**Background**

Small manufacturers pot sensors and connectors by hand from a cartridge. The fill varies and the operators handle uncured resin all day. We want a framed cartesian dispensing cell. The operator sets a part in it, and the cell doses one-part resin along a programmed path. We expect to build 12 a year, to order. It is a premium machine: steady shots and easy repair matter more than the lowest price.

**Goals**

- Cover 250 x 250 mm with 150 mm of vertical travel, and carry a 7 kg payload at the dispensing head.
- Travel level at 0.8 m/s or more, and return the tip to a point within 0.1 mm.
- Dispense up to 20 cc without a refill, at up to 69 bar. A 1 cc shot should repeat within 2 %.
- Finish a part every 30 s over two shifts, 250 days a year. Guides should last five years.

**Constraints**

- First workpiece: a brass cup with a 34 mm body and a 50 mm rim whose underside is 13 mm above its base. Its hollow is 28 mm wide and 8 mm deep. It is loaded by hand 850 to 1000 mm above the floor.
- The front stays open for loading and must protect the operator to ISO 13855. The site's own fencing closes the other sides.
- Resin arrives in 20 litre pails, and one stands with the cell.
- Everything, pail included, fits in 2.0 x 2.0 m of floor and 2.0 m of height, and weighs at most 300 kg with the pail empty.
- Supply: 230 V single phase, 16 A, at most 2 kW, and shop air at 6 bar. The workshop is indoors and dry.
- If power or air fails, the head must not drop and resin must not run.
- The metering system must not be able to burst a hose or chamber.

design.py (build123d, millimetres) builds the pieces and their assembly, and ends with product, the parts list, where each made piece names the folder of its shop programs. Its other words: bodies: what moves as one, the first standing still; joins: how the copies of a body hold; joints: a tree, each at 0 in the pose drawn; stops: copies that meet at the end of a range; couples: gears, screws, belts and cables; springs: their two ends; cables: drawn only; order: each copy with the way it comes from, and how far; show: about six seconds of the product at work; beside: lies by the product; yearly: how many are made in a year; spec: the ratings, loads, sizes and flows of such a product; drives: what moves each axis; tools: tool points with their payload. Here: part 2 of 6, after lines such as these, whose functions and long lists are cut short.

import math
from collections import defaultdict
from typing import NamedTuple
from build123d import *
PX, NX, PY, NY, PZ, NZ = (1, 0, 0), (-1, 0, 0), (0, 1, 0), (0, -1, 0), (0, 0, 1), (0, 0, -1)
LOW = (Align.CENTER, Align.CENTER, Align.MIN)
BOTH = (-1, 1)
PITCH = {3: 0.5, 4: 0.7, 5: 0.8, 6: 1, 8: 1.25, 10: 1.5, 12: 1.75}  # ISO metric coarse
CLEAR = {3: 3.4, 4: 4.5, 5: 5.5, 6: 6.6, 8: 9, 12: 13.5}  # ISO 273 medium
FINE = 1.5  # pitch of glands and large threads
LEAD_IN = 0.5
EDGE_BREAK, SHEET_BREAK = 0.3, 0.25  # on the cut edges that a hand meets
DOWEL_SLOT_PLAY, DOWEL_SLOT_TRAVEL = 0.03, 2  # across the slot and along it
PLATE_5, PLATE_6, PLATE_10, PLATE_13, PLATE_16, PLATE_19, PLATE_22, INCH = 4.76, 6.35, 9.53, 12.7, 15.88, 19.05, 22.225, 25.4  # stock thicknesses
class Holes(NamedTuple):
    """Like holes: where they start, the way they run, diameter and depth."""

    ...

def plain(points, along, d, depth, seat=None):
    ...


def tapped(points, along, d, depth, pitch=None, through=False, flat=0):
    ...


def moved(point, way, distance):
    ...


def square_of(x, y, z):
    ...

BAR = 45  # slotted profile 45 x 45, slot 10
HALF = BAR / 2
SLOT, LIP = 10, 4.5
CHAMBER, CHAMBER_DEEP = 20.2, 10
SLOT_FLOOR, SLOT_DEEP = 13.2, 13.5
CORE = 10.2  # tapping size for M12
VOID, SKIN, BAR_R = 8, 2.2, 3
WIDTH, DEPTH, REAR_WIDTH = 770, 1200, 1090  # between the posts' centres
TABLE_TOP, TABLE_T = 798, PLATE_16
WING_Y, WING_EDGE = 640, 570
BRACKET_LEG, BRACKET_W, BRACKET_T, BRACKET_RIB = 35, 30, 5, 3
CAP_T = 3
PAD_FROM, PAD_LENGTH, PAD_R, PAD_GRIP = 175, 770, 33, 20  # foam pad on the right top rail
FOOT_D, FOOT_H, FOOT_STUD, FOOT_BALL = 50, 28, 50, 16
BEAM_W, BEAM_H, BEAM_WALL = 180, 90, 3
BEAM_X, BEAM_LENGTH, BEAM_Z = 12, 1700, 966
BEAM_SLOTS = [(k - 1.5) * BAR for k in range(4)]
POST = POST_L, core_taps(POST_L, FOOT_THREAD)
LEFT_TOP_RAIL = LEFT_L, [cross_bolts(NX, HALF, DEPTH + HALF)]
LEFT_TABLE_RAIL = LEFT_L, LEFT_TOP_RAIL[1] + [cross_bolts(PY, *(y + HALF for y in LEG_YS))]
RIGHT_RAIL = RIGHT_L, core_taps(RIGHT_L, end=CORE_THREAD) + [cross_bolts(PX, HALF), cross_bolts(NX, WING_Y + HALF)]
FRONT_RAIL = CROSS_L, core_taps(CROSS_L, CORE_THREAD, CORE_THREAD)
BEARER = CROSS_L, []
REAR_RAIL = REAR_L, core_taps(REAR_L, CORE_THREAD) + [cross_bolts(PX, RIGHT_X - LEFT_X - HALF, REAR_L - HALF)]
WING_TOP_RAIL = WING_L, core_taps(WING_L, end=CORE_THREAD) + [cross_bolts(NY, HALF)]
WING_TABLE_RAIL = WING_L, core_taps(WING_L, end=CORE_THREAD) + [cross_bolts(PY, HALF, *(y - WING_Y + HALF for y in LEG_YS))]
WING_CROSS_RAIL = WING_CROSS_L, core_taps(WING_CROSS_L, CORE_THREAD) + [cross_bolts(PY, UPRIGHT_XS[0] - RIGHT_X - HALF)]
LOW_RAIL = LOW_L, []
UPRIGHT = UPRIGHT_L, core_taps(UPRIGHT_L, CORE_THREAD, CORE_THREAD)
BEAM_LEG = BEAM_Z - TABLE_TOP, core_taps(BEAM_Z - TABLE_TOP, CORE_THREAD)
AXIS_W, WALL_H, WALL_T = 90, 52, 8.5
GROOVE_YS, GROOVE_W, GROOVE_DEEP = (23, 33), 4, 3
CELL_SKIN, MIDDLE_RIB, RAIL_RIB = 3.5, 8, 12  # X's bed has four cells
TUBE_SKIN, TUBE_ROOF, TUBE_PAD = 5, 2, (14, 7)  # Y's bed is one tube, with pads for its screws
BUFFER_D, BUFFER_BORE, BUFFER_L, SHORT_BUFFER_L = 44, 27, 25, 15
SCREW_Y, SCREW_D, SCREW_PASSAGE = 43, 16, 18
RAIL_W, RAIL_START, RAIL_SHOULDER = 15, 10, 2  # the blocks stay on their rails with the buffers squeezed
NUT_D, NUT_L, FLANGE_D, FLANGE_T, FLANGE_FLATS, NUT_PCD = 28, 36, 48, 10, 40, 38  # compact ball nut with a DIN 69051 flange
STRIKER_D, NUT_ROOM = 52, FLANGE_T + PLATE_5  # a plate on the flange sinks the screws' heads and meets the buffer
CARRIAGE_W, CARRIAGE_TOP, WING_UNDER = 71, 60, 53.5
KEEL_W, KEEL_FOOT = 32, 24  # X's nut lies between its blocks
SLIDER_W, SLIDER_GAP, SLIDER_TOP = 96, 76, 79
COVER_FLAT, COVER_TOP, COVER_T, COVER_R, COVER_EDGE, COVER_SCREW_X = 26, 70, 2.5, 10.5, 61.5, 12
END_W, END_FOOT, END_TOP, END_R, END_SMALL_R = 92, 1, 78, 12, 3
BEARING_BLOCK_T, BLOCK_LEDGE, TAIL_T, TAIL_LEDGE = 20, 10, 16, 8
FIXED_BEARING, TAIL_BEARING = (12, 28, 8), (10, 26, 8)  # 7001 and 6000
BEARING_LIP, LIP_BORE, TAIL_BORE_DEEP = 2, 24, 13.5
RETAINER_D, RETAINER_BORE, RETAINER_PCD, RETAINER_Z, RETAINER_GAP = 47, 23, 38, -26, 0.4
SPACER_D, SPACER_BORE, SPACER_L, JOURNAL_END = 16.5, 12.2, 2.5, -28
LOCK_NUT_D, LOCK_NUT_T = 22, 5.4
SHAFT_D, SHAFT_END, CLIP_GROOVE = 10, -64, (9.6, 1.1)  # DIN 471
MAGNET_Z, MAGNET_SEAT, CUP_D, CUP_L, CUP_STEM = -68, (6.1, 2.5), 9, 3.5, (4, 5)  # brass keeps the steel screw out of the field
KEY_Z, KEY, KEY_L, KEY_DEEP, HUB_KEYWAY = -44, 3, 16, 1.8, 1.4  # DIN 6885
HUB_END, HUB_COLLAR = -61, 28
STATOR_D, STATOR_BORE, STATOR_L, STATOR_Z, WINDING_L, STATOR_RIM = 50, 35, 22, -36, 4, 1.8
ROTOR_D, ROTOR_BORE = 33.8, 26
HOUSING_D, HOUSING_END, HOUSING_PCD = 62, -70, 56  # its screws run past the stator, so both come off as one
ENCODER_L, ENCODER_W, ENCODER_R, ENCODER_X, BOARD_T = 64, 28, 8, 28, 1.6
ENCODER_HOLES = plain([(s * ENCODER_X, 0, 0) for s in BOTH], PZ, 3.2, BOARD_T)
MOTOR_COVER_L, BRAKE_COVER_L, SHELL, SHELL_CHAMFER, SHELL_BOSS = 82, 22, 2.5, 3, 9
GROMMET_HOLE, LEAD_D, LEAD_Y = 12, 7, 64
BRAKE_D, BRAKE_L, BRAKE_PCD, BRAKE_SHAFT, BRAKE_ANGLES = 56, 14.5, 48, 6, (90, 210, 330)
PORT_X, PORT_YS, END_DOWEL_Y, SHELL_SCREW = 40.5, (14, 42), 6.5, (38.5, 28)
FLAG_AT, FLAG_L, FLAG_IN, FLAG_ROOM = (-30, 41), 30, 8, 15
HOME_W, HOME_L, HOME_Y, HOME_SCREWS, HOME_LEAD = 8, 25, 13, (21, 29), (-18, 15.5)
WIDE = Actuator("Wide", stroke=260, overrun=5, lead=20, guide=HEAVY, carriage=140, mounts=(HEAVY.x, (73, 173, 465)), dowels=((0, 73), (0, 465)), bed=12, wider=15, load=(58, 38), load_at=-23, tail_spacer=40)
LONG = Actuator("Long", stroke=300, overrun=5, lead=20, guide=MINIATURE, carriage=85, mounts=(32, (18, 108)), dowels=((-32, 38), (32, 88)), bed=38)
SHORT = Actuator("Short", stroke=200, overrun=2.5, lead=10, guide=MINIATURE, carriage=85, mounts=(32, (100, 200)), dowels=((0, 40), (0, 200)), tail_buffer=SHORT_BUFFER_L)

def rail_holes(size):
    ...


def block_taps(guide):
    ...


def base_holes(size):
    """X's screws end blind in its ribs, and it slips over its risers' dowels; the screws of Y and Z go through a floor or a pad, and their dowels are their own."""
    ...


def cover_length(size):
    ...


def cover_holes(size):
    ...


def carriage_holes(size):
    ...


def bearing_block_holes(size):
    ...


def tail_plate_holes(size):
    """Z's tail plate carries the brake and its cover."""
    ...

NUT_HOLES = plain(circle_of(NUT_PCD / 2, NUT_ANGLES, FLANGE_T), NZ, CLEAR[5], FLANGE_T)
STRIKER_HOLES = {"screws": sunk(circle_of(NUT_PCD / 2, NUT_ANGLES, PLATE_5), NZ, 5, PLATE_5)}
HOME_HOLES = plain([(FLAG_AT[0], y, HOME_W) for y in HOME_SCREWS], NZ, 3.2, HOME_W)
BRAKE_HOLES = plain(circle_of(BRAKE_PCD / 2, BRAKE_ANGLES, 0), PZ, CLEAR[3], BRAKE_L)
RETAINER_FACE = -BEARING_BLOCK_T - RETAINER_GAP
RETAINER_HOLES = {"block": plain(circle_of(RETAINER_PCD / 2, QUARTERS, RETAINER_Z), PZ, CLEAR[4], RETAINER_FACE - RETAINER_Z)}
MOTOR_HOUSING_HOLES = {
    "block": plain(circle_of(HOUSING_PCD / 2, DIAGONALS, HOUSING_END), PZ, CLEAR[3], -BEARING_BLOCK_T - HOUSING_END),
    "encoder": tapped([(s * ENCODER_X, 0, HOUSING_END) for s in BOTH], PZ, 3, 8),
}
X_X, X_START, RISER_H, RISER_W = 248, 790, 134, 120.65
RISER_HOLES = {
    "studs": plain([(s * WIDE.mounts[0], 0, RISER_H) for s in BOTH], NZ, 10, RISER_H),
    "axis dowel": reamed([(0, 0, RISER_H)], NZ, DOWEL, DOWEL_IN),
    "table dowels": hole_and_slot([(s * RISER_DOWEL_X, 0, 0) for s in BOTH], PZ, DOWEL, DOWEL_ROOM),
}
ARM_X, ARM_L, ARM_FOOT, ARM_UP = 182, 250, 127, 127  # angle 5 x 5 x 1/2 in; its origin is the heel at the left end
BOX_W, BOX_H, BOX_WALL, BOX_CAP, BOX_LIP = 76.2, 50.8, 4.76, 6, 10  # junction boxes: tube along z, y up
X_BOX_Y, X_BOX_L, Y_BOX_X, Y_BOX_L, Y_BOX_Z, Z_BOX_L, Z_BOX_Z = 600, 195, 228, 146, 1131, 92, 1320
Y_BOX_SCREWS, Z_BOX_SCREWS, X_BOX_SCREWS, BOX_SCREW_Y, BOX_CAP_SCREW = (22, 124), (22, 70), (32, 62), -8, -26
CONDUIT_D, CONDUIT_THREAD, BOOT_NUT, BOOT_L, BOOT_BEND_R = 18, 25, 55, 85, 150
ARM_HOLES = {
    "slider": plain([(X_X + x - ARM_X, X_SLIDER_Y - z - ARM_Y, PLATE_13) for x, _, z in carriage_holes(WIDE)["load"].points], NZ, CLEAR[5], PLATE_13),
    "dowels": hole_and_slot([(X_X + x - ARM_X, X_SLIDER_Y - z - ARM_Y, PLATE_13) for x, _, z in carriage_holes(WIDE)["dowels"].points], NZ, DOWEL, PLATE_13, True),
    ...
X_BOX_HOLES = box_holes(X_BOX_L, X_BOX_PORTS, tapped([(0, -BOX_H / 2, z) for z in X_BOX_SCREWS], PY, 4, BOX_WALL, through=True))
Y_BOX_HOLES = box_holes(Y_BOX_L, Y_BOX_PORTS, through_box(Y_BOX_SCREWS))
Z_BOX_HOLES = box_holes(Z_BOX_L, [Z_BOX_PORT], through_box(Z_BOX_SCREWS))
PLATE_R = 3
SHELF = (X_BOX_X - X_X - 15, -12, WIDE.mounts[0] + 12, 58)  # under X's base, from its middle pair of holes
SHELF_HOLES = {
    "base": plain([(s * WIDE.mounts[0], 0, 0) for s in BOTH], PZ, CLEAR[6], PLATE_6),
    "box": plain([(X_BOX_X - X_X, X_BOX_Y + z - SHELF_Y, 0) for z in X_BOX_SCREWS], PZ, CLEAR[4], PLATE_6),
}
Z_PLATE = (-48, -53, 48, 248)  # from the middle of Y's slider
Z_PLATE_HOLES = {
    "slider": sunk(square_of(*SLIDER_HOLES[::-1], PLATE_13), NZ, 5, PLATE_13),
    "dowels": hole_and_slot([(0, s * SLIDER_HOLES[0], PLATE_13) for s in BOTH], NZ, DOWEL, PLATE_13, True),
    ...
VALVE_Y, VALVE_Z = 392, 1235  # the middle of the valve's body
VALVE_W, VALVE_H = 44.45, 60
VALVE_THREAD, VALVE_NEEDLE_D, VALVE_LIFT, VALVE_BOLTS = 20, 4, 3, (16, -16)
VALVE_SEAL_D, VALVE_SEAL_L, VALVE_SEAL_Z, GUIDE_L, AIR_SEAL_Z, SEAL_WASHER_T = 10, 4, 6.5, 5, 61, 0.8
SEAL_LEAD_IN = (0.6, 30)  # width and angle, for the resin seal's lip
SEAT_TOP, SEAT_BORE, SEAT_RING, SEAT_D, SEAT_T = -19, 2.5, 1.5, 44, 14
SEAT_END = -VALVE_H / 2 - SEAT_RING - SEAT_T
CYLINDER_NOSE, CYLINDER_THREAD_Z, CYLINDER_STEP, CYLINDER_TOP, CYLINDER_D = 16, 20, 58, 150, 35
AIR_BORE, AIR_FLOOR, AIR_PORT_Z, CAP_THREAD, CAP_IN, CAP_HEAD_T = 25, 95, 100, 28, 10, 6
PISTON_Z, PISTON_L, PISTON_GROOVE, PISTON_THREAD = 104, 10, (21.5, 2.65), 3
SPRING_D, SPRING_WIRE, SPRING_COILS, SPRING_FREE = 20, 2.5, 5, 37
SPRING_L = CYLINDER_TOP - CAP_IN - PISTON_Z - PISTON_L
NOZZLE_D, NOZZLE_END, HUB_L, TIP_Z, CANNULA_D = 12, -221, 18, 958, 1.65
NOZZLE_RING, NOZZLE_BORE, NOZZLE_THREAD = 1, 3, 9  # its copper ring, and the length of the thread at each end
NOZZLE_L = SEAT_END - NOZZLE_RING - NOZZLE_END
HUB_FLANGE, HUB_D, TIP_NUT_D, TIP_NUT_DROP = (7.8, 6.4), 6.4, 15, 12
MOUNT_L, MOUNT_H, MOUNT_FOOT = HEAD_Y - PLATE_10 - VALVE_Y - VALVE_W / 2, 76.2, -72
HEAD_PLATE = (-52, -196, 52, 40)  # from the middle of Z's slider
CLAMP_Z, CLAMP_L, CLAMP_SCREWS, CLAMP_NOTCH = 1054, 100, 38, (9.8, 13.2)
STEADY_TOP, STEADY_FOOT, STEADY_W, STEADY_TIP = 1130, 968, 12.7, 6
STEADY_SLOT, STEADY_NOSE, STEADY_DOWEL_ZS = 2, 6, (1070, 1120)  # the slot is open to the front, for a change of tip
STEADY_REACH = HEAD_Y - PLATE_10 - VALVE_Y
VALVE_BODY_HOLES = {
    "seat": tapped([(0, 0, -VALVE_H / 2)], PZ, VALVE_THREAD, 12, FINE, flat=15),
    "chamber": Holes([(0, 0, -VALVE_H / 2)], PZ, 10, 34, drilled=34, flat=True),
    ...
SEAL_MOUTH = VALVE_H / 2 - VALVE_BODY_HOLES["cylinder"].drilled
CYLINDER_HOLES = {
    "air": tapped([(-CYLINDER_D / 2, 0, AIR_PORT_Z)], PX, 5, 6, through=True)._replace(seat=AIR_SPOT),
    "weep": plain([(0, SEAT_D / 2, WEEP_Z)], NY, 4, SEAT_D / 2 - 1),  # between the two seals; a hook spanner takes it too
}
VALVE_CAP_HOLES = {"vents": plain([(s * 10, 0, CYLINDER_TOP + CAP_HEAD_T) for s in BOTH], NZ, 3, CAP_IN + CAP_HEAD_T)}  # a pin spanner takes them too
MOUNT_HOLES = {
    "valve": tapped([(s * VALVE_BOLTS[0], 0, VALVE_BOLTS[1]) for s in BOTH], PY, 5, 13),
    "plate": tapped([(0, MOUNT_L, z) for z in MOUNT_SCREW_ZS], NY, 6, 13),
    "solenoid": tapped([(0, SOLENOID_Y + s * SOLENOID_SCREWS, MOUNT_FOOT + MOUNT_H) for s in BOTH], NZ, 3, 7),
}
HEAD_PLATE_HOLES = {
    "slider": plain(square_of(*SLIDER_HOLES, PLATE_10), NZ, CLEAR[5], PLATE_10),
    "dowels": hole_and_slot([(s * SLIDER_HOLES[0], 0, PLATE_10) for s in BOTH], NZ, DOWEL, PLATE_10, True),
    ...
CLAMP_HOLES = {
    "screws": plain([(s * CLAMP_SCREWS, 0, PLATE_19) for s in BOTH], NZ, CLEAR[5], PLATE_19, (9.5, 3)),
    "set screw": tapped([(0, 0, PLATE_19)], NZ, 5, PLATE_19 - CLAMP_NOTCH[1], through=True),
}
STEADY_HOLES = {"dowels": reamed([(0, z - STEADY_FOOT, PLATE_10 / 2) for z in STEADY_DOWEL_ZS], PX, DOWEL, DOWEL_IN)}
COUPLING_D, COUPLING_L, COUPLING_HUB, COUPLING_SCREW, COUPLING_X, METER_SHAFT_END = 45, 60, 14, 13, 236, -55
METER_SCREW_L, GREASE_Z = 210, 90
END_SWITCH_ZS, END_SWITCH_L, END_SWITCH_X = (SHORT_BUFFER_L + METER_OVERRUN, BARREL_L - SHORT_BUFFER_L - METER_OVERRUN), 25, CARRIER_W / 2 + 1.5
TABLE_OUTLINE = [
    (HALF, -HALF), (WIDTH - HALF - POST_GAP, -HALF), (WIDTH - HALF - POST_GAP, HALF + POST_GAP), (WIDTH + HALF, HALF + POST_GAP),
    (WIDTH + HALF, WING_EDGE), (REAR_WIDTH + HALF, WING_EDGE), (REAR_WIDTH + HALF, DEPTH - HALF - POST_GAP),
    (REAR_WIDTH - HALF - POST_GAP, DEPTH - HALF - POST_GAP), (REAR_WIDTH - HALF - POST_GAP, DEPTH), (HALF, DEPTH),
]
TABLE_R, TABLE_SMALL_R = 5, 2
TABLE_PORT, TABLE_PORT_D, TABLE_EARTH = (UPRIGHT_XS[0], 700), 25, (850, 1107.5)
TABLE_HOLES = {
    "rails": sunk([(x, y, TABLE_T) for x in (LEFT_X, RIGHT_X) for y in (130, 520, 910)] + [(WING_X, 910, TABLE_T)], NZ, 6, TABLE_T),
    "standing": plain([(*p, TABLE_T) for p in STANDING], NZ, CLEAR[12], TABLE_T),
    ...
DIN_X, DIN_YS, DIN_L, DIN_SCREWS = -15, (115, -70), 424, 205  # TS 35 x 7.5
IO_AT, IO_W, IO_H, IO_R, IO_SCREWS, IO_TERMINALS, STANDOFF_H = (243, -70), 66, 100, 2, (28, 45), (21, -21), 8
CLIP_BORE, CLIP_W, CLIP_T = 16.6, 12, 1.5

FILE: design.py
TRUNK_TIES = ((1, 0.2), (1, 0.7), (3, 0.33), (4, 0.65))  # the trunk's straight run, and the share of its way to the next tie or bend
CLIP_HOLES = plain([(0, 0, CLIP_T)], NZ, CLEAR[6], CLIP_T)
AIR_UNIT_Z, AIR_OUTLET = 600, (34, 7, 26)
DUMP_X, DUMP_W, DUMP_COIL, PUMP_OUTLET = -35, 30, (22, -34), 60  # the dump valve, ahead of the regulator
AIR_UNIT_HOLES = plain([(0, s * 46, 0) for s in BOTH], PZ, CLEAR[6], 3)
DIN_HOLES = plain([(s * DIN_SCREWS, 0, 0) for s in BOTH], PZ, 5.2, 1)
IO_HOLES = plain(square_of(*IO_SCREWS, 0), PZ, 3.2, BOARD_T)

# ---------------------------------------------------------------- feed pump
PUMP_AT, PUMP_BASE, PUMP_SPAN, PUMP_POST, PUMP_POST_H = (1165, 1500), (470, 360, 12), 175, 64, 1130
YOKE_END, YOKE_TOP, YOKE_DROP, YOKE_T, YOKE_W = 225, 1268, 92, 58, 70
PUMP_MOTOR_D, PUMP_MOTOR_Z, PUMP_MOTOR_H, PAIL_D, PAIL_H, FOLLOWER_TOP = 140, 1205, 105, 284, 350, 300


# ================================================================ features that many pieces share
def cut_holes(groups):
    """Drills, counterbores, countersinks, reams and taps the piece that is being built."""
    for holes in groups.values() if isinstance(groups, dict) else groups:
        def spots(depth=0):
            return Locations(*[Plane(moved(p, holes.along, depth), z_dir=holes.along) for p in round_ones(holes)])

        if holes.slotted:
            extrude(dowel_slot(holes), holes.depth, dir=holes.along, mode=Mode.SUBTRACT)
        with spots():
            Cylinder(holes.d / 2, holes.depth, align=LOW, mode=Mode.SUBTRACT)
            if holes.seat:
                Cylinder(holes.seat[0] / 2, holes.seat[1], align=LOW, mode=Mode.SUBTRACT)
            if holes.sink:
                Cone(holes.sink / 2, holes.d / 2, (holes.sink - holes.d) / 2, align=LOW, mode=Mode.SUBTRACT)
            if holes.drilled > holes.depth:
                Cylinder(drill_size(holes) / 2, holes.drilled, align=LOW, mode=Mode.SUBTRACT)
        if holes.drilled and not holes.flat:
            with spots(holes.drilled):
                Cone(drill_size(holes) / 2, 0, 0.3 * drill_size(holes), align=LOW, mode=Mode.SUBTRACT)


def round_ones(holes):
    return holes.points[:1] if holes.slotted else holes.points


def dowel_slot(holes):
    hole, middle = (Vector(p) for p in holes.points)
    with BuildSketch(Plane(middle, x_dir=hole - middle, z_dir=holes.along)) as slot:
        SlotCenterToCenter(DOWEL_SLOT_TRAVEL, holes.d + DOWEL_SLOT_PLAY)
    return slot.sketch


def drill_size(holes):
    return round(holes.d - holes.pitch + 0.001, 1) if holes.pitch else holes.d - 0.2 * holes.reamed


def turn(*outline, mode=Mode.ADD):
    """Revolves an outline of (radius, z) about z."""
    with BuildSketch(Plane.XZ) as half:
        with BuildLine():
            Polyline(*outline, close=True)
        make_face()
    revolve(half.sketch, Axis.Z, mode=mode)


def round_bar(d, z0, z1, at=(0, 0), mode=Mode.ADD):
    with Locations((*at, min(z0, z1))):
        Cylinder(d / 2, abs(z1 - z0), align=LOW, mode=mode)


def bore(d, z0, z1, at=(0, 0)):
    round_bar(d, z0, z1, at, Mode.SUBTRACT)


def seat_bore(d, mouth, floor, at=(0, 0)):
    """A bore with a lead-in at its mouth."""
    bore(d, mouth, floor, at)
    with Locations(Plane((*at, mouth), z_dir=PZ if floor > mouth else NZ)):
        Cone(d / 2 + LEAD_IN, d / 2, LEAD_IN, align=LOW, mode=Mode.SUBTRACT)


def lead_in(d, mouth, width, angle):
    """A long lead-in at the mouth of a bore that runs down."""
    with Locations(Plane(mouth, z_dir=NZ)):
        Cone(d / 2 + width, d / 2, width / math.tan(math.radians(angle)), align=LOW, mode=Mode.SUBTRACT)


def stub(d, point, way, length, mode=Mode.ADD):
    with Locations(Plane(point, z_dir=way)):
        Cylinder(d / 2, length, align=LOW, mode=mode)


def hexagon(across, z0, z1, mode=Mode.ADD):
    with BuildSketch(Plane.XY.offset(z0)) as flats:
        RegularPolygon(across / 2, 6, major_radius=False)
    extrude(flats.sketch, z1 - z0, mode=mode)


def block(x0, x1, y0, y1, z0, z1, r=0, mode=Mode.ADD):
    with BuildSketch(Plane.XY.offset(z0)) as plan:
        with Locations(((x0 + x1) / 2, (y0 + y1) / 2)):
            RectangleRounded(x1 - x0, y1 - y0, r) if r else Rectangle(x1 - x0, y1 - y0)
    extrude(plan.sketch, z1 - z0, mode=mode)


def slab(w, h, z0, z1, r=0, mode=Mode.ADD):
    block(-w / 2, w / 2, -h / 2, h / 2, z0, z1, r, mode)


def symmetric(*right):
    return [*right, *((-x, y) for x, y in reversed(right))]


def folded(plane, points, t):
    """The section of a sheet along its middle line, bent to an inside radius of one thickness."""
    with BuildSketch(plane) as section:
        with BuildLine():
            FilletPolyline(*points, radius=1.5 * t)
        trace(line_width=t)
    return section.sketch


# ================================================================ frame
def slot_outline():
    return symmetric((SLOT / 2, 1), (SLOT / 2, -LIP), (CHAMBER / 2, -LIP), (CHAMBER / 2, -CHAMBER_DEEP), (SLOT_FLOOR / 2, -SLOT_DEEP))[::-1]


def bar_section():
    with BuildSketch() as section:
        RectangleRounded(BAR, BAR, BAR_R)
        with Locations(*[Rot(0, 0, a) * Pos(0, HALF) for a in range(0, 360, 90)]):
            Polygon(*slot_outline(), align=None, mode=Mode.SUBTRACT)
        with GridLocations(BAR - 2 * SKIN - VOID, BAR - 2 * SKIN - VOID, 2, 2):
            Rectangle(VOID, VOID, mode=Mode.SUBTRACT)
        Circle(CORE / 2, mode=Mode.SUBTRACT)
    return section.sketch


def make_bar(length, holes):
    with BuildPart() as bar:
        extrude(bar_section(), length)
        chamfer([e for end in bar.faces().filter_by(Axis.Z) for e in end.outer_wire().edges()], EDGE_BREAK)
        cut_holes(holes)
    return bar.part


def make_post():
    return make_bar(*POST)


def make_left_top_rail():
    return make_bar(*LEFT_TOP_RAIL)


def make_left_table_rail():
    return make_bar(*LEFT_TABLE_RAIL)


def make_right_rail():
    return make_bar(*RIGHT_RAIL)


def make_front_rail():
    return make_bar(*FRONT_RAIL)


def make_bearer():
    return make_bar(*BEARER)


def make_rear_rail():
    return make_bar(*REAR_RAIL)


def make_wing_top_rail():
    return make_bar(*WING_TOP_RAIL)


def make_wing_table_rail():
    return make_bar(*WING_TABLE_RAIL)


def make_wing_cross_rail():
    return make_bar(*WING_CROSS_RAIL)


def make_low_rail():
    return make_bar(*LOW_RAIL)


def make_upright():
    return make_bar(*UPRIGHT)


def make_beam_leg():
    return make_bar(*BEAM_LEG)


def beam_section():
    slots = [Rot(0, 0, a) * Pos(x, BEAM_H / 2) for a in (0, 180) for x in BEAM_SLOTS] + [Rot(0, 0, a) * Pos(s * HALF, BEAM_W / 2) for a in (90, 270) for s in BOTH]
    with BuildSketch() as section:
        RectangleRounded(BEAM_W, BEAM_H, BAR_R)
        Rectangle(BEAM_W - 2 * BEAM_WALL, BEAM_H - 2 * BEAM_WALL, mode=Mode.SUBTRACT)
        with Locations(*slots):
            Rectangle(CHAMBER + 2 * BEAM_WALL, SLOT_DEEP + BEAM_WALL, align=(Align.CENTER, Align.MAX))
        with GridLocations(BAR, 1, 2, 1):
            Rectangle(BEAM_WALL, BEAM_H)  # ribs
        with Locations(*slots):
            Polygon(*slot_outline(), align=None, mode=Mode.SUBTRACT)
    return section.sketch


def make_meter_beam():
    with BuildPart() as beam:
        extrude(beam_section(), BEAM_LENGTH)
    return beam.part


def make_table():
    with BuildPart() as table:
        with BuildSketch() as plan:
            Polygon(*TABLE_OUTLINE, align=None)
            wing, *others = plan.vertices().sort_by_distance((REAR_WIDTH + HALF, WING_EDGE, 0))
            fillet(others, TABLE_SMALL_R)
            fillet(plan.vertices().sort_by_distance(wing)[0], TABLE_R)
        extrude(amount=TABLE_T)
        cut_holes(TABLE_HOLES)
    return table.part


def make_table_bush():
    with BuildPart() as bush:
        r = TABLE_PORT_D / 2
        turn((r - 2, -TABLE_T), (r - LEAD_IN, -TABLE_T), (r + 0.02, 1 - TABLE_T), (r + 0.02, 0), (r + 2, 0), (r + 2, 2), (r - 1, 2), (r - 2, 1))  # its barbs are drawn crushed
    return bush.part


def pad_section():
    with BuildSketch() as section:
        with Locations((0, -2)):
            Circle(PAD_R)
        Rectangle(BAR, 2 * PAD_R, align=(Align.CENTER, Align.MAX), mode=Mode.SUBTRACT)
        Rectangle(PAD_R, 2 * PAD_R, align=(Align.MAX, Align.MAX), mode=Mode.SUBTRACT)  # the wing's rail meets this flank
        with Locations((0, -PAD_GRIP)):
            Rectangle(2 * PAD_R, PAD_R, align=(Align.CENTER, Align.MAX), mode=Mode.SUBTRACT)
    return section.sketch


def make_foam_pad():
    with BuildPart() as pad:
        extrude(pad_section(), PAD_LENGTH)
    return pad.part


def make_corner_bracket():
    with BuildPart() as bracket:
        with BuildSketch(Plane.XZ) as side:
            Polygon((0, 0), (BRACKET_LEG, 0), (BRACKET_LEG, BRACKET_T), (BRACKET_T, BRACKET_T), (BRACKET_T, BRACKET_LEG), (0, BRACKET_LEG), align=None)
            fillet([v for v in side.vertices() if min(v.X, v.Y) > 1], 2)
        extrude(amount=BRACKET_W / 2, both=True)
        with BuildSketch(*[Plane.XZ.offset(s * (BRACKET_W - BRACKET_RIB) / 2) for s in BOTH]):
            Polygon((1, 1), (BRACKET_LEG - 1, 1), (BRACKET_LEG - 1, BRACKET_T - 1), (BRACKET_T - 1, BRACKET_LEG - 1), (1, BRACKET_LEG - 1), align=None)
        extrude(amount=BRACKET_RIB / 2, both=True)
        cut_holes([plain([(HALF, 0, 0)], PZ, CLEAR[8], BRACKET_T), plain([(0, 0, HALF)], PX, CLEAR[8], BRACKET_T)])
    return bracket.part


def make_end_cap():
    with BuildPart() as cap:
        slab(BAR, BAR, 0, CAP_T, BAR_R)
        chamfer(cap.edges().group_by(Axis.Z)[-1], 0.8)
        turn((0, 0), (CORE / 2 + 0.04, 0), (CORE / 2 + 0.04, -9), (CORE / 2 - 0.5, -10), (0, -10))
        with Locations((0, 0, -10)):
            with PolarLocations(CORE / 2, 6):  # six ribs, 0.2 over the core as moulded, give as the pin goes in; drawn crushed
                Cylinder(2.2, 10, align=LOW, mode=Mode.SUBTRACT)
    return cap.part


def make_beam_cap():
    with BuildPart() as cap:
        slab(BEAM_W, BEAM_H, 0, CAP_T, BAR_R)
        chamfer(cap.edges().group_by(Axis.Z)[-1], 0.8)
        slab(BAR - BEAM_WALL + 0.04, BEAM_H - 2 * (SLOT_DEEP + BEAM_WALL) + 0.04, -10, 0, 2)  # its ribs are 0.3 over as moulded; drawn crushed
        slab(BAR - BEAM_WALL - 4, BEAM_H - 2 * (SLOT_DEEP + BEAM_WALL) - 4, -10, 0, 1, Mode.SUBTRACT)
    return cap.part


FOOT_BALL_Z = 3 + FOOT_BALL / 2 - FOOT_H


def make_foot():
    top = FOOT_BALL_Z + 0.24 * FOOT_BALL  # the socket closes over the ball
    with BuildPart() as foot:
        turn((0, -FOOT_H), (FOOT_D / 2, -FOOT_H), (FOOT_D / 2, 4 - FOOT_H), (0.85 * FOOT_BALL, top - 0.2 * FOOT_BALL), (0.72 * FOOT_BALL, top), (0, top))
        fillet(foot.edges().filter_by(GeomType.CIRCLE).group_by(SortBy.RADIUS)[-1].sort_by(Axis.Z)[-1], 1.6)
        with Locations((0, 0, FOOT_BALL_Z)):
            Sphere(FOOT_BALL / 2 + 0.1, mode=Mode.SUBTRACT)
    return foot.part


def make_foot_stud():
    with BuildPart() as stud:
        round_bar(12, 0, FOOT_STUD)
        chamfer(stud.edges().sort_by(Axis.Z)[-1], 0.6 * PITCH[12])
        hexagon(17, -7, 0)
        round_bar(0.58 * FOOT_BALL, FOOT_BALL_Z, -7)
        with Locations((0, 0, FOOT_BALL_Z)):
            Sphere(FOOT_BALL / 2)
    return stud.part


# ================================================================ linear axis
def base_section(size, stock=0):
    """stock: what the extrusion has on the rail seats and their shoulders."""
    guide, half = size.guide, AXIS_W / 2 + size.wider
    floor, inside, shoulder, seat = guide.floor, half - WALL_T, guide.x - RAIL_W / 2 + stock, guide.x + RAIL_W / 2
    pad = [(seat, floor), (seat, floor + stock)] if stock else []
    with BuildSketch() as section:
        Polygon(*symmetric((half, -size.bed), (half, WALL_H - 2), (half - 2, WALL_H), (inside, WALL_H), (inside, floor), *pad, (shoulder, floor + stock), (shoulder, floor + RAIL_SHOULDER)), align=None)
        with Locations(*size.across(AXIS_W / 2, *GROOVE_YS)):
            Rectangle(2 * GROOVE_DEEP, GROOVE_W, mode=Mode.SUBTRACT)
        if size == WIDE:
            for near, far in ((MIDDLE_RIB / 2, guide.x - RAIL_RIB / 2), (guide.x + RAIL_RIB / 2, inside)):
                with Locations(*[(s * (near + far) / 2, (floor - size.bed) / 2) for s in BOTH]):
                    RectangleRounded(far - near, floor + size.bed - 2 * CELL_SKIN, 2, mode=Mode.SUBTRACT)
        if size == LONG:
            x, y = half - TUBE_SKIN, TUBE_SKIN - size.bed
            Polygon(*symmetric((x - TUBE_PAD[0], y), (x - TUBE_PAD[0], y + TUBE_PAD[1]), (x, y + TUBE_PAD[1]), (x, TUBE_ROOF)), align=None, mode=Mode.SUBTRACT)
    return section.sketch


def make_base(size):
    with BuildPart() as base:
        extrude(base_section(size), size.length)
        cut_holes(base_holes(size))
    return base.part


def make_wide_base():
    return make_base(WIDE)


def make_long_base():
    return make_base(LONG)


def make_short_base():
    return make_base(SHORT)


def cover_section(size):
    flat = 2 * (COVER_FLAT + size.wider)
    with BuildSketch() as section:
        with Locations((0, COVER_TOP - COVER_R)):
            SlotCenterToCenter(flat, 2 * COVER_R)
            SlotCenterToCenter(flat, 2 * (COVER_R - COVER_T), mode=Mode.SUBTRACT)
        with Locations((0, COVER_EDGE)):
            Rectangle(2 * flat, 2 * COVER_R, align=(Align.CENTER, Align.MIN), mode=Mode.INTERSECT)
    return section.sketch


def make_cover(size):
    with BuildPart() as cover:
        extrude(cover_section(size), cover_length(size))
        cut_holes(cover_holes(size))
    return cover.part


def make_wide_cover():
    return make_cover(WIDE)


def make_long_cover():
    return make_cover(LONG)


def make_short_cover():
    return make_cover(SHORT)


def make_carriage(size=SHORT):
    """Y and Z share their carriage, bearing block and motor cover."""
    body, wing, gap = (w / 2 + size.wider for w in (CARRIAGE_W, SLIDER_W, SLIDER_GAP))
    foot, end = size.guide.floor + size.guide.block_h, size.carriage / 2
    with BuildPart() as carriage:
        with BuildSketch(Plane.XY.offset(-end)):
            Polygon(*symmetric((body, foot), (body, WING_UNDER), (wing, WING_UNDER), (wing, SLIDER_TOP), (gap, SLIDER_TOP), (gap, CARRIAGE_TOP)), align=None)
        extrude(amount=size.carriage)
        if size == WIDE:
            block(-KEEL_W / 2, KEEL_W / 2, KEEL_FOOT, foot, -end, end)
        seat_bore(NUT_D, end, end - NUT_L - 1, (0, SCREW_Y))
        cut_holes(carriage_holes(size))
    return carriage.part


def make_wide_carriage():
    return make_carriage(WIDE)


def make_striker_plate():
    with BuildPart() as plate:
        round_bar(STRIKER_D, 0, PLATE_5)
        slab(STRIKER_D + 2, FLANGE_FLATS, 0, PLATE_5, mode=Mode.INTERSECT)
        bore(SCREW_PASSAGE, 0, PLATE_5)
        cut_holes(STRIKER_HOLES)
    return plate.part


def end_section(size, z, inset=0):
    """The outline of an axis' end plates and end covers."""
    foot = END_FOOT - size.bed
    with BuildSketch(Plane.XY.offset(z)) as section:
        with Locations((0, (foot + END_TOP) / 2)):
            Rectangle(END_W + 2 * (size.wider - inset), END_TOP - foot - 2 * inset)
        fillet(section.vertices().group_by(Axis.Y)[-1], END_R - inset)
        fillet(section.vertices().group_by(Axis.Y)[0], max(END_SMALL_R + 1 - inset, 1))
    return section.sketch


def ledge_section(size, z):
    """What is taken off an end plate for the top cover to lie on it."""
    under, flat = COVER_TOP - COVER_T, COVER_FLAT + size.wider
    with BuildSketch(Plane.XY.offset(z)) as section:
        Polygon(*symmetric((flat, under), (flat + under - CARRIAGE_TOP, CARRIAGE_TOP), (END_W, CARRIAGE_TOP), (END_W, END_TOP + 1)), align=None)
        fillet([v for v in section.vertices() if abs(v.Y - CARRIAGE_TOP) < 0.1 and abs(v.X) < END_W - 1], 7)
    return section.sketch


def make_bearing_block(size=SHORT):
    with BuildPart() as plate:
        extrude(end_section(size, -BEARING_BLOCK_T), BEARING_BLOCK_T)
        extrude(ledge_section(size, -BLOCK_LEDGE), BLOCK_LEDGE, dir=PZ, mode=Mode.SUBTRACT)
        seat_bore(FIXED_BEARING[1], -BEARING_BLOCK_T, -BEARING_LIP, (0, SCREW_Y))
        bore(LIP_BORE, -BEARING_LIP, 0, (0, SCREW_Y))
        cut_holes(bearing_block_holes(size))
    return plate.part


def make_wide_bearing_block():
    return make_bearing_block(WIDE)


def make_tail_plate(size=LONG):
    with BuildPart() as plate:
        extrude(end_section(size, 0), TAIL_T)
        extrude(ledge_section(size, 0), TAIL_LEDGE, dir=PZ, mode=Mode.SUBTRACT)
        seat_bore(TAIL_BEARING[1], 0, TAIL_BORE_DEEP, (0, SCREW_Y))
        cut_holes(tail_plate_holes(size))
    return plate.part


def make_wide_tail_plate():
    return make_tail_plate(WIDE)


def make_brake_plate():
    return make_tail_plate(SHORT)


# The retainer's spigot bears on the outer rings, and its rim centres the motor's housing.
SPIGOT_R, SPIGOT_Z, RETAINER_R = FIXED_BEARING[1] / 2 - 0.02, -BEARING_LIP - 2 * FIXED_BEARING[2], RETAINER_D / 2 - 0.02
RETAINER_OUTSIDE = [(RETAINER_R - LEAD_IN, RETAINER_Z), (RETAINER_R, RETAINER_Z + LEAD_IN), (RETAINER_R, RETAINER_FACE), (SPIGOT_R, RETAINER_FACE), (SPIGOT_R, SPIGOT_Z - LEAD_IN), (SPIGOT_R - LEAD_IN, SPIGOT_Z)]


def make_bearing_retainer():
    with BuildPart() as retainer:
        turn((RETAINER_BORE / 2, RETAINER_Z), *RETAINER_OUTSIDE, (RETAINER_BORE / 2, SPIGOT_Z))
        cut_holes(RETAINER_HOLES)
    return retainer.part


HOUSING_OUTSIDE = [(HOUSING_D / 2 - LEAD_IN, HOUSING_END), (HOUSING_D / 2, HOUSING_END + LEAD_IN), (HOUSING_D / 2, -BEARING_BLOCK_T)]


def make_motor_housing():
    with BuildPart() as housing:
        turn((0, HOUSING_END), *HOUSING_OUTSIDE, (0, -BEARING_BLOCK_T))
        seat_bore(STATOR_D + 0.05, HOUSING_END, STATOR_Z)
        seat_bore(RETAINER_D, -BEARING_BLOCK_T, STATOR_Z)
        cut_holes(MOTOR_HOUSING_HOLES)
    return housing.part


HUB_R = ROTOR_BORE / 2 - 0.02
HUB_OUTSIDE = [(HUB_R - LEAD_IN, HUB_END), (HUB_R, HUB_END + LEAD_IN), (HUB_R, STATOR_Z), (HUB_COLLAR / 2, STATOR_Z), (HUB_COLLAR / 2, JOURNAL_END)]


def make_rotor_hub():
    with BuildPart() as hub:
        turn((0, HUB_END), *HUB_OUTSIDE, (0, JOURNAL_END))
        seat_bore(SHAFT_D, JOURNAL_END, HUB_END)
        block(0, SHAFT_D / 2 + HUB_KEYWAY, -KEY / 2, KEY / 2, HUB_END, JOURNAL_END, mode=Mode.SUBTRACT)
    return hub.part


def make_bearing_spacer():
    return make_ring(SPACER_BORE, SPACER_D, SPACER_L)


CUP_OUTSIDE = [(CUP_STEM[0] / 2 - 0.4, CUP_STEM[1]), (CUP_STEM[0] / 2 - 0.025, CUP_STEM[1] - 0.4), (CUP_STEM[0] / 2 - 0.025, 0), (CUP_D / 2, 0), (CUP_D / 2, -CUP_L)]


def make_magnet_cup():
    with BuildPart() as cup:
        turn((0, CUP_STEM[1]), *CUP_OUTSIDE, (0, -CUP_L))
        bore(MAGNET_SEAT[0], -CUP_L, MAGNET_SEAT[1] - CUP_L)
    return cup.part


def make_lock_nut():
    with BuildPart() as nut:
        round_bar(LOCK_NUT_D, 0, LOCK_NUT_T)
        bore(FIXED_BEARING[0], 0, LOCK_NUT_T)
        with PolarLocations(LOCK_NUT_D / 2, 4):  # for a hook spanner
            Box(4, 3, LOCK_NUT_T, align=LOW, mode=Mode.SUBTRACT)
    return nut.part


def make_shell(size, length, lead):
    """An end cover, closed at z = 0."""
    with BuildPart() as shell:
        extrude(end_section(size, 0), length)
        chamfer(shell.edges().group_by(Axis.Z)[0], SHELL_CHAMFER)
        extrude(end_section(size, SHELL, SHELL), length, mode=Mode.SUBTRACT)
        for at in size.across(*SHELL_SCREW):
            round_bar(SHELL_BOSS + 2, SHELL, length, at)
            bore(CLEAR[4], 0, length, at)
        if lead == "end":
            bore(GROMMET_HOLE, 0, SHELL, (0, LEAD_Y))
        else:
            stub(6, (0, END_FOOT, length - 8), PY, SHELL, Mode.SUBTRACT)
    return shell.part


def make_motor_cover():
    return make_shell(SHORT, MOTOR_COVER_L, "end")


def make_wide_motor_cover():
    return make_shell(WIDE, MOTOR_COVER_L, "end")


def make_brake_cover():
    return make_shell(SHORT, BRAKE_COVER_L, "back")


def make_encoder_board():
    with BuildPart() as board:
        slab(ENCODER_L, ENCODER_W, 0, BOARD_T, ENCODER_R)
        cut_holes([ENCODER_HOLES])
    return board.part


def rail_section(h, play=0):
    w, waist = RAIL_W / 2 + play, 6.3 + play
    with BuildSketch() as section:
        Polygon(*symmetric((w, 0), (w, h - 5.5), (waist, h - 4.2), (waist, h - 3.2), (w, h - 2), (w, h + play)), align=None)
    return section.sketch


def make_rail(size):
    with BuildPart() as rail:
        extrude(rail_section(size.guide.h), size.rail)
        cut_holes([rail_holes(size)])
    return rail.part


def make_guide_block(guide):
    w, steel, end = guide.block_w / 2, guide.block_steel / 2, guide.block_l / 2
    with BuildPart() as runner:
        block(-w, w, guide.block_gap, guide.block_h, -steel, steel)
        block(0.3 - w, w - 0.3, guide.block_gap, guide.block_h - 0.4, -end, end)
        extrude(rail_section(guide.h, 0.03), end, both=True, mode=Mode.SUBTRACT)
        cut_holes([block_taps(guide)])
    return runner.part


def keyway(width, length, z, floor):
    with BuildSketch(Plane((floor, 0, z), x_dir=PZ, z_dir=PX)) as slot:
        SlotOverall(length, width)
    return slot.sketch


def clip_groove(z):
    turn((CLIP_GROOVE[0] / 2, z), (SHAFT_D, z), (SHAFT_D, z + CLIP_GROOVE[1]), (CLIP_GROOVE[0] / 2, z + CLIP_GROOVE[1]), mode=Mode.SUBTRACT)


def screw_blank(end, shaft_end):
    """The threaded length, the fixed bearings' journal and the drive end."""
    # The ball track is left at its major diameter
    r = SCREW_D / 2
    turn((0, shaft_end), (SHAFT_D / 2 - LEAD_IN, shaft_end), (SHAFT_D / 2, shaft_end + LEAD_IN), (SHAFT_D / 2, JOURNAL_END), (5.5, JOURNAL_END), (6, JOURNAL_END + LEAD_IN),
         (6, -BEARING_LIP), (r, -BEARING_LIP), (r, end - 0.8), (r - 0.8, end), (0, end))


def make_ball_screw(base, brake=False):
    with BuildPart() as screw:
        screw_blank(base + 1, SHAFT_END)
        round_bar(TAIL_BEARING[0], base + 1, base + 12)
        clip_groove(base + 1 + TAIL_BEARING[2])
        clip_groove(HUB_END - CLIP_GROOVE[1])
        extrude(keyway(KEY, KEY_L, KEY_Z, SHAFT_D / 2 - KEY_DEEP), KEY, mode=Mode.SUBTRACT)
        bore(CUP_STEM[0], SHAFT_END, SHAFT_END + CUP_STEM[1] + 1)
        if brake:
            round_bar(BRAKE_SHAFT, base + 12, base + TAIL_T + 12)
            block(BRAKE_SHAFT / 2 - 0.5, BRAKE_SHAFT, -3, 3, base + TAIL_T, base + TAIL_T + 12, mode=Mode.SUBTRACT)  # flat for the brake's hub
    return screw.part


def make_meter_screw():
    with BuildPart() as screw:
        screw_blank(METER_SCREW_L, METER_SHAFT_END)
    return screw.part


def make_ball_nut():
    """The flange seats on z = 0, the body lies below."""
    with BuildPart() as nut:
        round_bar(FLANGE_D, 0, FLANGE_T)
        slab(FLANGE_D, FLANGE_FLATS, 0, FLANGE_T, mode=Mode.INTERSECT)
        round_bar(NUT_D - 0.02, -NUT_L, 0)
        chamfer(nut.edges().sort_by(Axis.Z)[0], 0.8)
        bore(SCREW_D + 0.4, -NUT_L, FLANGE_T)
        cut_holes([NUT_HOLES])
    return nut.part


def make_ring(inside, outside, length):
    with BuildPart() as ring:
        round_bar(outside, 0, length)
        bore(inside, 0, length)
    return ring.part


def make_inner_ring(bearing):
    return make_ring(bearing[0], bearing[0] + 5.1, bearing[2])


def make_outer_ring(bearing):
    with BuildPart() as ring:
        round_bar(bearing[1], 0, bearing[2])
        chamfer(ring.edges().filter_by(GeomType.CIRCLE), 0.3)
        bore(bearing[0] + 5.3, 0, bearing[2])
    return ring.part


def make_stator():
    with BuildPart() as stator:
        round_bar(STATOR_D, -STATOR_L, 0)
        bore(STATOR_BORE, -STATOR_L, 0)
    return stator.part


def make_winding():
    with BuildPart() as winding:
        round_bar(STATOR_D - 2 * STATOR_RIM, 0, WINDING_L)
        bore(STATOR_BORE + 0.6, 0, WINDING_L)
        fillet(winding.edges().group_by(Axis.Z)[-1], 2)
    return winding.part


def make_key():
    with BuildPart() as key:
        with BuildSketch():
            SlotOverall(KEY_L, KEY)
        extrude(amount=KEY)
        chamfer(key.edges().filter_by(Plane.XY), 0.2)
    return key.part


def make_circlip():
    with BuildPart() as clip:
        round_bar(13.2, 0, 1)
        block(-4.2, 4.2, -8.1, -4, 0, 1, 1)
        bore(CLIP_GROOVE[0], 0, 1)
        block(-1.2, 1.2, -9, 0, 0, 1, mode=Mode.SUBTRACT)
        cut_holes([plain([(s * 2.7, -6.4, 0) for s in BOTH], PZ, 1.5, 1)])
    return clip.part


def make_buffer(length):
    return make_ring(BUFFER_BORE, BUFFER_D, length)


def make_buffer_spacer():
    return make_ring(BUFFER_BORE, BUFFER_D, WIDE.tail_spacer)


def make_end_switch():
    with BuildPart() as switch:
        round_bar(5, 0, END_SWITCH_L)
    return switch.part

def make_home_switch():
    """It senses at its upper end."""
    with BuildPart() as switch:
        block(FLAG_AT[0] - HOME_W / 2, FLAG_AT[0] + HOME_W / 2, HOME_Y, HOME_Y + HOME_L, 0, HOME_W)
        cut_holes([HOME_HOLES])
    return switch.part


def make_brake():
    with BuildPart() as brake:
        round_bar(BRAKE_D, 0, BRAKE_L)
        bore(13, 0, BRAKE_L)
        bore(40, 2, 5.2)  # the disc runs between the flange and the armature
        cut_holes([BRAKE_HOLES])
    return brake.part


def make_brake_disc():
    with BuildPart() as disc:
        round_bar(39, 2.1, 5.1)
        round_bar(12, 2.1, 11)
        bore(BRAKE_SHAFT, 0, 11)
        block(BRAKE_SHAFT / 2 - 0.5, 4, -2.5, 2.5, 2.1, 11)
    return disc.part


def make_grommet():
    with BuildPart() as grommet:
        r = GROMMET_HOLE / 2
        turn((4, -2), (r + 1.5, -2), (r + 1.5, 0), (r, 0), (r, SHELL), (r + 0.8, SHELL), (r - 0.5, SHELL + 2), (4, SHELL + 2))
    return grommet.part


# ================================================================ robot
def make_plate(box, t, holes, r=PLATE_R):
    with BuildPart() as plate:
        block(box[0], box[2], box[1], box[3], 0, t, r)
        cut_holes(holes)
    return plate.part


def make_riser():
    with BuildPart() as riser:
        slab(RISER_W, PLATE_19, 0, RISER_H)
        cut_holes(RISER_HOLES)
    return riser.part


def make_arm_bracket():
    with BuildPart() as bracket:
        with BuildSketch(Plane.YZ):
            Polygon((0, 0), (0, ARM_UP), (-PLATE_13, ARM_UP), (-PLATE_13, PLATE_13), (-ARM_FOOT, PLATE_13), (-ARM_FOOT, 0), align=None)
        extrude(amount=ARM_L)
        cut_holes(ARM_HOLES)
    return bracket.part


def make_box_shelf():
    return make_plate(SHELF, PLATE_6, SHELF_HOLES)


def make_z_plate():
    return make_plate(Z_PLATE, PLATE_13, Z_PLATE_HOLES)


def make_junction_box(length, holes):
    with BuildPart() as box:
        slab(BOX_W, BOX_H, 0, length, 2)
        slab(BOX_W - 2 * BOX_WALL, BOX_H - 2 * BOX_WALL, 0, length, mode=Mode.SUBTRACT)
        cut_holes(holes)
    return box.part


def make_x_box():
    return make_junction_box(X_BOX_L, X_BOX_HOLES)


def make_y_box():
    return make_junction_box(Y_BOX_L, Y_BOX_HOLES)


def make_z_box():
    return make_junction_box(Z_BOX_L, Z_BOX_HOLES)


def make_blind_cap(hole=0):
    """The tube's end lies on z = 0 and the lip stands in it."""
    w, h = BOX_W - 2 * BOX_WALL - 0.6, BOX_H - 2 * BOX_WALL - 0.6
    with BuildPart() as cap:
        slab(BOX_W, BOX_H, -BOX_CAP, 0, 2)
        chamfer(cap.edges().group_by(Axis.Z)[0], 1)
        slab(w, h, 0, BOX_LIP, 1.5)
        slab(w - 2 * SHELL, h - 10, SHELL - BOX_CAP, BOX_LIP, 1.5, Mode.SUBTRACT)
        for s in BOTH:  # bosses for the screw
            block(s * BOX_CAP_SCREW - 5, s * BOX_CAP_SCREW + 5, h / 2 - 12, h / 2 - 1, SHELL - BOX_CAP, BOX_LIP, 1.5)
        cut_holes([plain([(s * BOX_CAP_SCREW, h / 2, BOX_LIP / 2) for s in BOTH], NY, 2.3, 10)])
        if hole:
            bore(hole, -BOX_CAP, 0)
    return cap.part


def make_lead_cap():
    return make_blind_cap(GROMMET_HOLE)


def make_trunk_cap():
    return make_blind_cap(CONDUIT_THREAD + 0.5)


def make_conduit_gland(bend=0):
    """A conduit fitting with its ribbed bend protector."""
    inside = CONDUIT_D + 1

    def station(s):
        if not bend:
            return Plane.XY.offset(BOOT_NUT + s)
        a = s / BOOT_BEND_R
        return Plane((BOOT_BEND_R * (1 - math.cos(a)), 0, BOOT_NUT + BOOT_BEND_R * math.sin(a)), z_dir=(math.sin(a), 0, math.cos(a)), x_dir=PY)

    with BuildPart() as gland:
        round_bar(CONDUIT_THREAD, -8, 0)
        hexagon(36, 0, 7)
        turn((0, 7), (17, 7), (17, 12), (19.5, 13), (19.5, 40), (17, 44), (16, BOOT_NUT), (0, BOOT_NUT))
        for k in range(10):
            with Locations(station(k * BOOT_L / 10)):
                Cylinder(16 - 0.35 * k, 5.5, align=LOW)
                Cylinder(12.3, 1.1 * BOOT_L / 10 if k < 9 else BOOT_L / 10, align=LOW)
        bore(inside, -8, BOOT_NUT)
        for k in range(10):
            with Locations(station(k * BOOT_L / 10 - 1)):
                Cylinder(inside / 2 + 0.6, BOOT_L / 10 + 3, align=LOW, mode=Mode.SUBTRACT)
    return gland.part


def make_gland(thread, across, cable, length):
    with BuildPart() as gland:
        round_bar(thread, -9, 0)
        hexagon(across, 0, 4)
        turn((0, 4), (thread / 2, 4), (thread / 2, 7), (across / 2 + 1, 7), (across / 2 + 1, min(length - 5, 22)), (cable / 2 + 2, length), (0, length))
        bore(cable + 0.5, -9, length)
    return gland.part


def make_blanking_plug():
    with BuildPart() as plug:
        round_bar(CONDUIT_THREAD, -8, 0)
        round_bar(40, 0, 4)
        chamfer(plug.edges().sort_by(Axis.Z)[-1], 1.5)
        hexagon(10, 0, 4, Mode.SUBTRACT)
    return plug.part


def make_lead_coupler():
    with BuildPart() as coupler:
        block(-20, 20, 0, 12, 0, 14, 2)
        block(-18, 18, 1.5, 10.5, 14, 28, 2)
    return coupler.part


# ================================================================ dispense head
def make_head_plate():
    return make_plate(HEAD_PLATE, PLATE_10, HEAD_PLATE_HOLES)


def make_valve_mount():
    with BuildPart() as mount:
        block(-VALVE_W / 2, VALVE_W / 2, 0, MOUNT_L, MOUNT_FOOT, MOUNT_FOOT + MOUNT_H)
        cut_holes(MOUNT_HOLES)
    return mount.part


def make_steady():
    with BuildPart() as steady:
        with BuildSketch() as side:
            Polygon((0, 0), (STEADY_REACH + STEADY_NOSE, 0), (STEADY_REACH + STEADY_NOSE, STEADY_TIP), (STEADY_REACH - 10, STEADY_TIP), (STEADY_REACH - 30, STEADY_W), (STEADY_W, STEADY_W),
                    (STEADY_W, STEADY_TOP - STEADY_FOOT), (0, STEADY_TOP - STEADY_FOOT), align=None)
            fillet(side.vertices().sort_by_distance((STEADY_W, STEADY_W, 0))[0], 8)
            fillet(side.vertices().sort_by_distance((0, 0, 0))[0], 8 + STEADY_W)
        extrude(amount=PLATE_10)
        block(STEADY_REACH - STEADY_SLOT / 2, STEADY_REACH + STEADY_NOSE, 0, STEADY_TIP, (PLATE_10 - STEADY_SLOT) / 2, (PLATE_10 + STEADY_SLOT) / 2, mode=Mode.SUBTRACT)
        cut_holes(STEADY_HOLES)
    return steady.part


def make_steady_clamp():
    with BuildPart() as clamp:
        slab(CLAMP_L, PLATE_19, 0, PLATE_19)
        slab(CLAMP_NOTCH[0], PLATE_19, 0, CLAMP_NOTCH[1], mode=Mode.SUBTRACT)
        cut_holes(CLAMP_HOLES)
    return clamp.part


def make_valve_body():
    with BuildPart() as body:
        slab(VALVE_W, VALVE_W, -VALVE_H / 2, VALVE_H / 2)
        cut_holes(VALVE_BODY_HOLES)
        lead_in(VALVE_SEAL_D, (0, 0, SEAL_MOUTH), *SEAL_LEAD_IN)
    return body.part


def threaded_end(d, pitch, tip, shoulder):
    """The outline of a male thread from its tip to a shoulder, with its chamfer and relief."""
    way, root = math.copysign(1, shoulder - tip), d / 2 - 0.75 * pitch
    relief = shoulder - way * 2 * pitch
    return [(root, tip), (d / 2, tip + way * 0.75 * pitch), (d / 2, relief), (root, relief), (root, shoulder)]


SEAT_OUTSIDE = [*threaded_end(VALVE_THREAD, FINE, SEAT_TOP, -VALVE_H / 2 + 0.5), (VALVE_THREAD / 2, -VALVE_H / 2 + 0.5), (VALVE_THREAD / 2, -VALVE_H / 2 - SEAT_RING),
                (SEAT_D / 2 - 1, -VALVE_H / 2 - SEAT_RING), (SEAT_D / 2, -VALVE_H / 2 - SEAT_RING - 1), (SEAT_D / 2, SEAT_END + 3), (SEAT_D / 2 - 3, SEAT_END)]
SEAT_HOLES = {
    "nozzle": tapped([(0, 0, SEAT_END)], PZ, 10, 9, 1),
    "orifice": Holes([(0, 0, SEAT_TOP)], NZ, SEAT_BORE, SEAT_TOP - SEAT_END, sink=SEAT_BORE + 2),
    "spanner": Holes([(s * 14, 0, SEAT_END) for s in BOTH], PZ, 4, 6, drilled=6),
}


def make_valve_seat():
    with BuildPart() as seat:
        turn((0, SEAT_TOP), *SEAT_OUTSIDE, (0, SEAT_END))
        cut_holes(SEAT_HOLES)
    return seat.part


CYLINDER_OUTSIDE = [(8.4, CYLINDER_NOSE), (8.875, CYLINDER_NOSE + 0.5), *threaded_end(VALVE_THREAD, FINE, CYLINDER_THREAD_Z, VALVE_H / 2), (SEAT_D / 2 - 1, VALVE_H / 2), (SEAT_D / 2, VALVE_H / 2 + 1),
                    (SEAT_D / 2, CYLINDER_STEP - 4.5), (CYLINDER_D / 2, CYLINDER_STEP), (CYLINDER_D / 2, CYLINDER_TOP - LEAD_IN), (CYLINDER_D / 2 - LEAD_IN, CYLINDER_TOP)]
CYLINDER_BORES = {
    "cap": tapped([(0, 0, CYLINDER_TOP)], NZ, CAP_THREAD, CAP_IN + 1, FINE, flat=CAP_IN + 4),
    "seal": Holes([(0, 0, CYLINDER_TOP)], NZ, VALVE_SEAL_D, CYLINDER_TOP - AIR_SEAL_Z, drilled=CYLINDER_TOP - AIR_SEAL_Z + SEAL_WASHER_T, flat=True, reamed=True),
    "needle": plain([(0, 0, CYLINDER_NOSE)], PZ, 6.5, AIR_SEAL_Z - CYLINDER_NOSE + 1),
}
CAP_CORE, CAP_FLOOR = drill_size(CYLINDER_BORES["cap"]) / 2, CYLINDER_TOP - CYLINDER_BORES["cap"].drilled
CYLINDER_INSIDE = [(CAP_CORE, CYLINDER_TOP), (CAP_CORE, CAP_FLOOR), (AIR_BORE / 2, CAP_FLOOR - 2), (AIR_BORE / 2, AIR_FLOOR)]  # a 20 degree lead-in for the O-ring


def make_valve_cylinder():
    with BuildPart() as cylinder:
        turn((0, CYLINDER_NOSE), *CYLINDER_OUTSIDE, (0, CYLINDER_TOP))
        turn((0, CYLINDER_TOP), *CYLINDER_INSIDE, (0, AIR_FLOOR), mode=Mode.SUBTRACT)
        seat_bore(VALVE_SEAL_D, AIR_FLOOR, AIR_SEAL_Z)
        cut_holes(CYLINDER_BORES | CYLINDER_HOLES)
    return cylinder.part


CAP_OUTSIDE = [*threaded_end(CAP_THREAD, FINE, CYLINDER_TOP - CAP_IN, CYLINDER_TOP), (CYLINDER_D / 2, CYLINDER_TOP), (CYLINDER_D / 2, CYLINDER_TOP + CAP_HEAD_T - 1), (CYLINDER_D / 2 - 1, CYLINDER_TOP + CAP_HEAD_T)]
CAP_BORES = {"stop": tapped([(0, 0, CYLINDER_TOP - CAP_IN)], PZ, 6, CAP_IN + CAP_HEAD_T, through=True)}


def make_valve_cap():
    with BuildPart() as cap:
        turn((0, CYLINDER_TOP - CAP_IN), *CAP_OUTSIDE, (0, CYLINDER_TOP + CAP_HEAD_T))
        cut_holes(CAP_BORES | VALVE_CAP_HOLES)
    return cap.part


def ring_groove(r, z, groove):
    """The outline of an O-ring's groove about z, in rising z."""
    return [(r, z - groove[1] / 2), (groove[0] / 2, z - groove[1] / 2), (groove[0] / 2, z + groove[1] / 2), (r, z + groove[1] / 2)]


PISTON_R = AIR_BORE / 2 - 0.05
PISTON_OUTSIDE = [(PISTON_R - LEAD_IN, 0), (PISTON_R, LEAD_IN), *ring_groove(PISTON_R, PISTON_L / 2, PISTON_GROOVE), (PISTON_R, PISTON_L)]
PISTON_BORES = {"needle": tapped([(0, 0, 0)], PZ, PISTON_THREAD, PISTON_L, through=True)}


def make_valve_piston():
    with BuildPart() as piston:
        turn((0, 0), *PISTON_OUTSIDE, (0, PISTON_L))
        cut_holes(PISTON_BORES)
    return piston.part


NEEDLE_TIP = SEAT_TOP - 1 - SEAT_BORE / 4  # its 90 degree cone lies in the seat's
NEEDLE_OUTSIDE = [*threaded_end(PISTON_THREAD, PITCH[PISTON_THREAD], PISTON_Z + PISTON_L, PISTON_Z), (VALVE_NEEDLE_D / 2, PISTON_Z), (VALVE_NEEDLE_D / 2, NEEDLE_TIP + VALVE_NEEDLE_D / 2 - SEAT_BORE / 4), (SEAT_BORE / 4, NEEDLE_TIP)]


def make_valve_needle():
    with BuildPart() as needle:
        turn((0, PISTON_Z + PISTON_L), *NEEDLE_OUTSIDE, (0, NEEDLE_TIP))
    return needle.part


def make_valve_spring():
    return make_ring(SPRING_D - 2 * SPRING_WIRE, SPRING_D, SPRING_L)


def make_rod_seal(inside, outside, length):
    """A U-cup: the heel lies on z = 0, the lips open to +z."""
    with BuildPart() as seal:
        a, b, lip = inside / 2, outside / 2, (outside - inside) / 8
        turn((a + 0.1, 0), (b - 0.1, 0), (b + 0.2, length), (b - lip, length), ((a + b) / 2, length / 2), (a + lip, length), (a - 0.2, length))
    return seal.part


def make_o_ring(inside, cord):
    with BuildPart() as ring:
        Torus((inside + cord) / 2, cord / 2)
    return ring.part


def make_thumb_screw(length, head, height):
    with BuildPart() as screw:
        round_bar(head, 0, height)
        chamfer(screw.edges().filter_by(GeomType.CIRCLE), 1)
        round_bar(6, -length, 0)
    return screw.part


def make_nozzle():
    with BuildPart() as nozzle:
        turn((0, NOZZLE_THREAD), (5, NOZZLE_THREAD), (5, 0), (NOZZLE_D / 2, 0), (NOZZLE_D / 2, -NOZZLE_L), (2.215, -NOZZLE_L), (1.99, -NOZZLE_L - 7.5), (0, -NOZZLE_L - 7.5))  # Luer taper, 6 %
        hexagon(14, -6, 0)
        bore(NOZZLE_BORE, -NOZZLE_L - 7.5, NOZZLE_THREAD)
    return nozzle.part


def make_needle_hub():
    flange, under = HUB_FLANGE[0] / 2, -HUB_FLANGE[1]
    with BuildPart() as hub:
        turn((2.185, -1), (flange, -1), (flange, under), (HUB_D / 2, under), (HUB_D / 2, -TIP_NUT_DROP), (2, -HUB_L), (CANNULA_D / 2, -HUB_L), (CANNULA_D / 2, -10), (1.945, -9))
    return hub.part


def make_tip_nut():
    with BuildPart() as nut:
        turn((0, NOZZLE_THREAD - 1), (TIP_NUT_D / 2, NOZZLE_THREAD - 1), (TIP_NUT_D / 2, -HUB_FLANGE[1]), (HUB_D / 2 + 1.5, -TIP_NUT_DROP), (0, -TIP_NUT_DROP))
        bore(NOZZLE_D, -2, NOZZLE_THREAD)
        bore(HUB_FLANGE[0] + 0.05, -HUB_FLANGE[1], 0)
        bore(HUB_D + 0.05, -TIP_NUT_DROP, 0)
    return nut.part


def make_cannula():
    return make_ring(1.2, CANNULA_D, VALVE_Z + NOZZLE_END - 10 - TIP_Z)
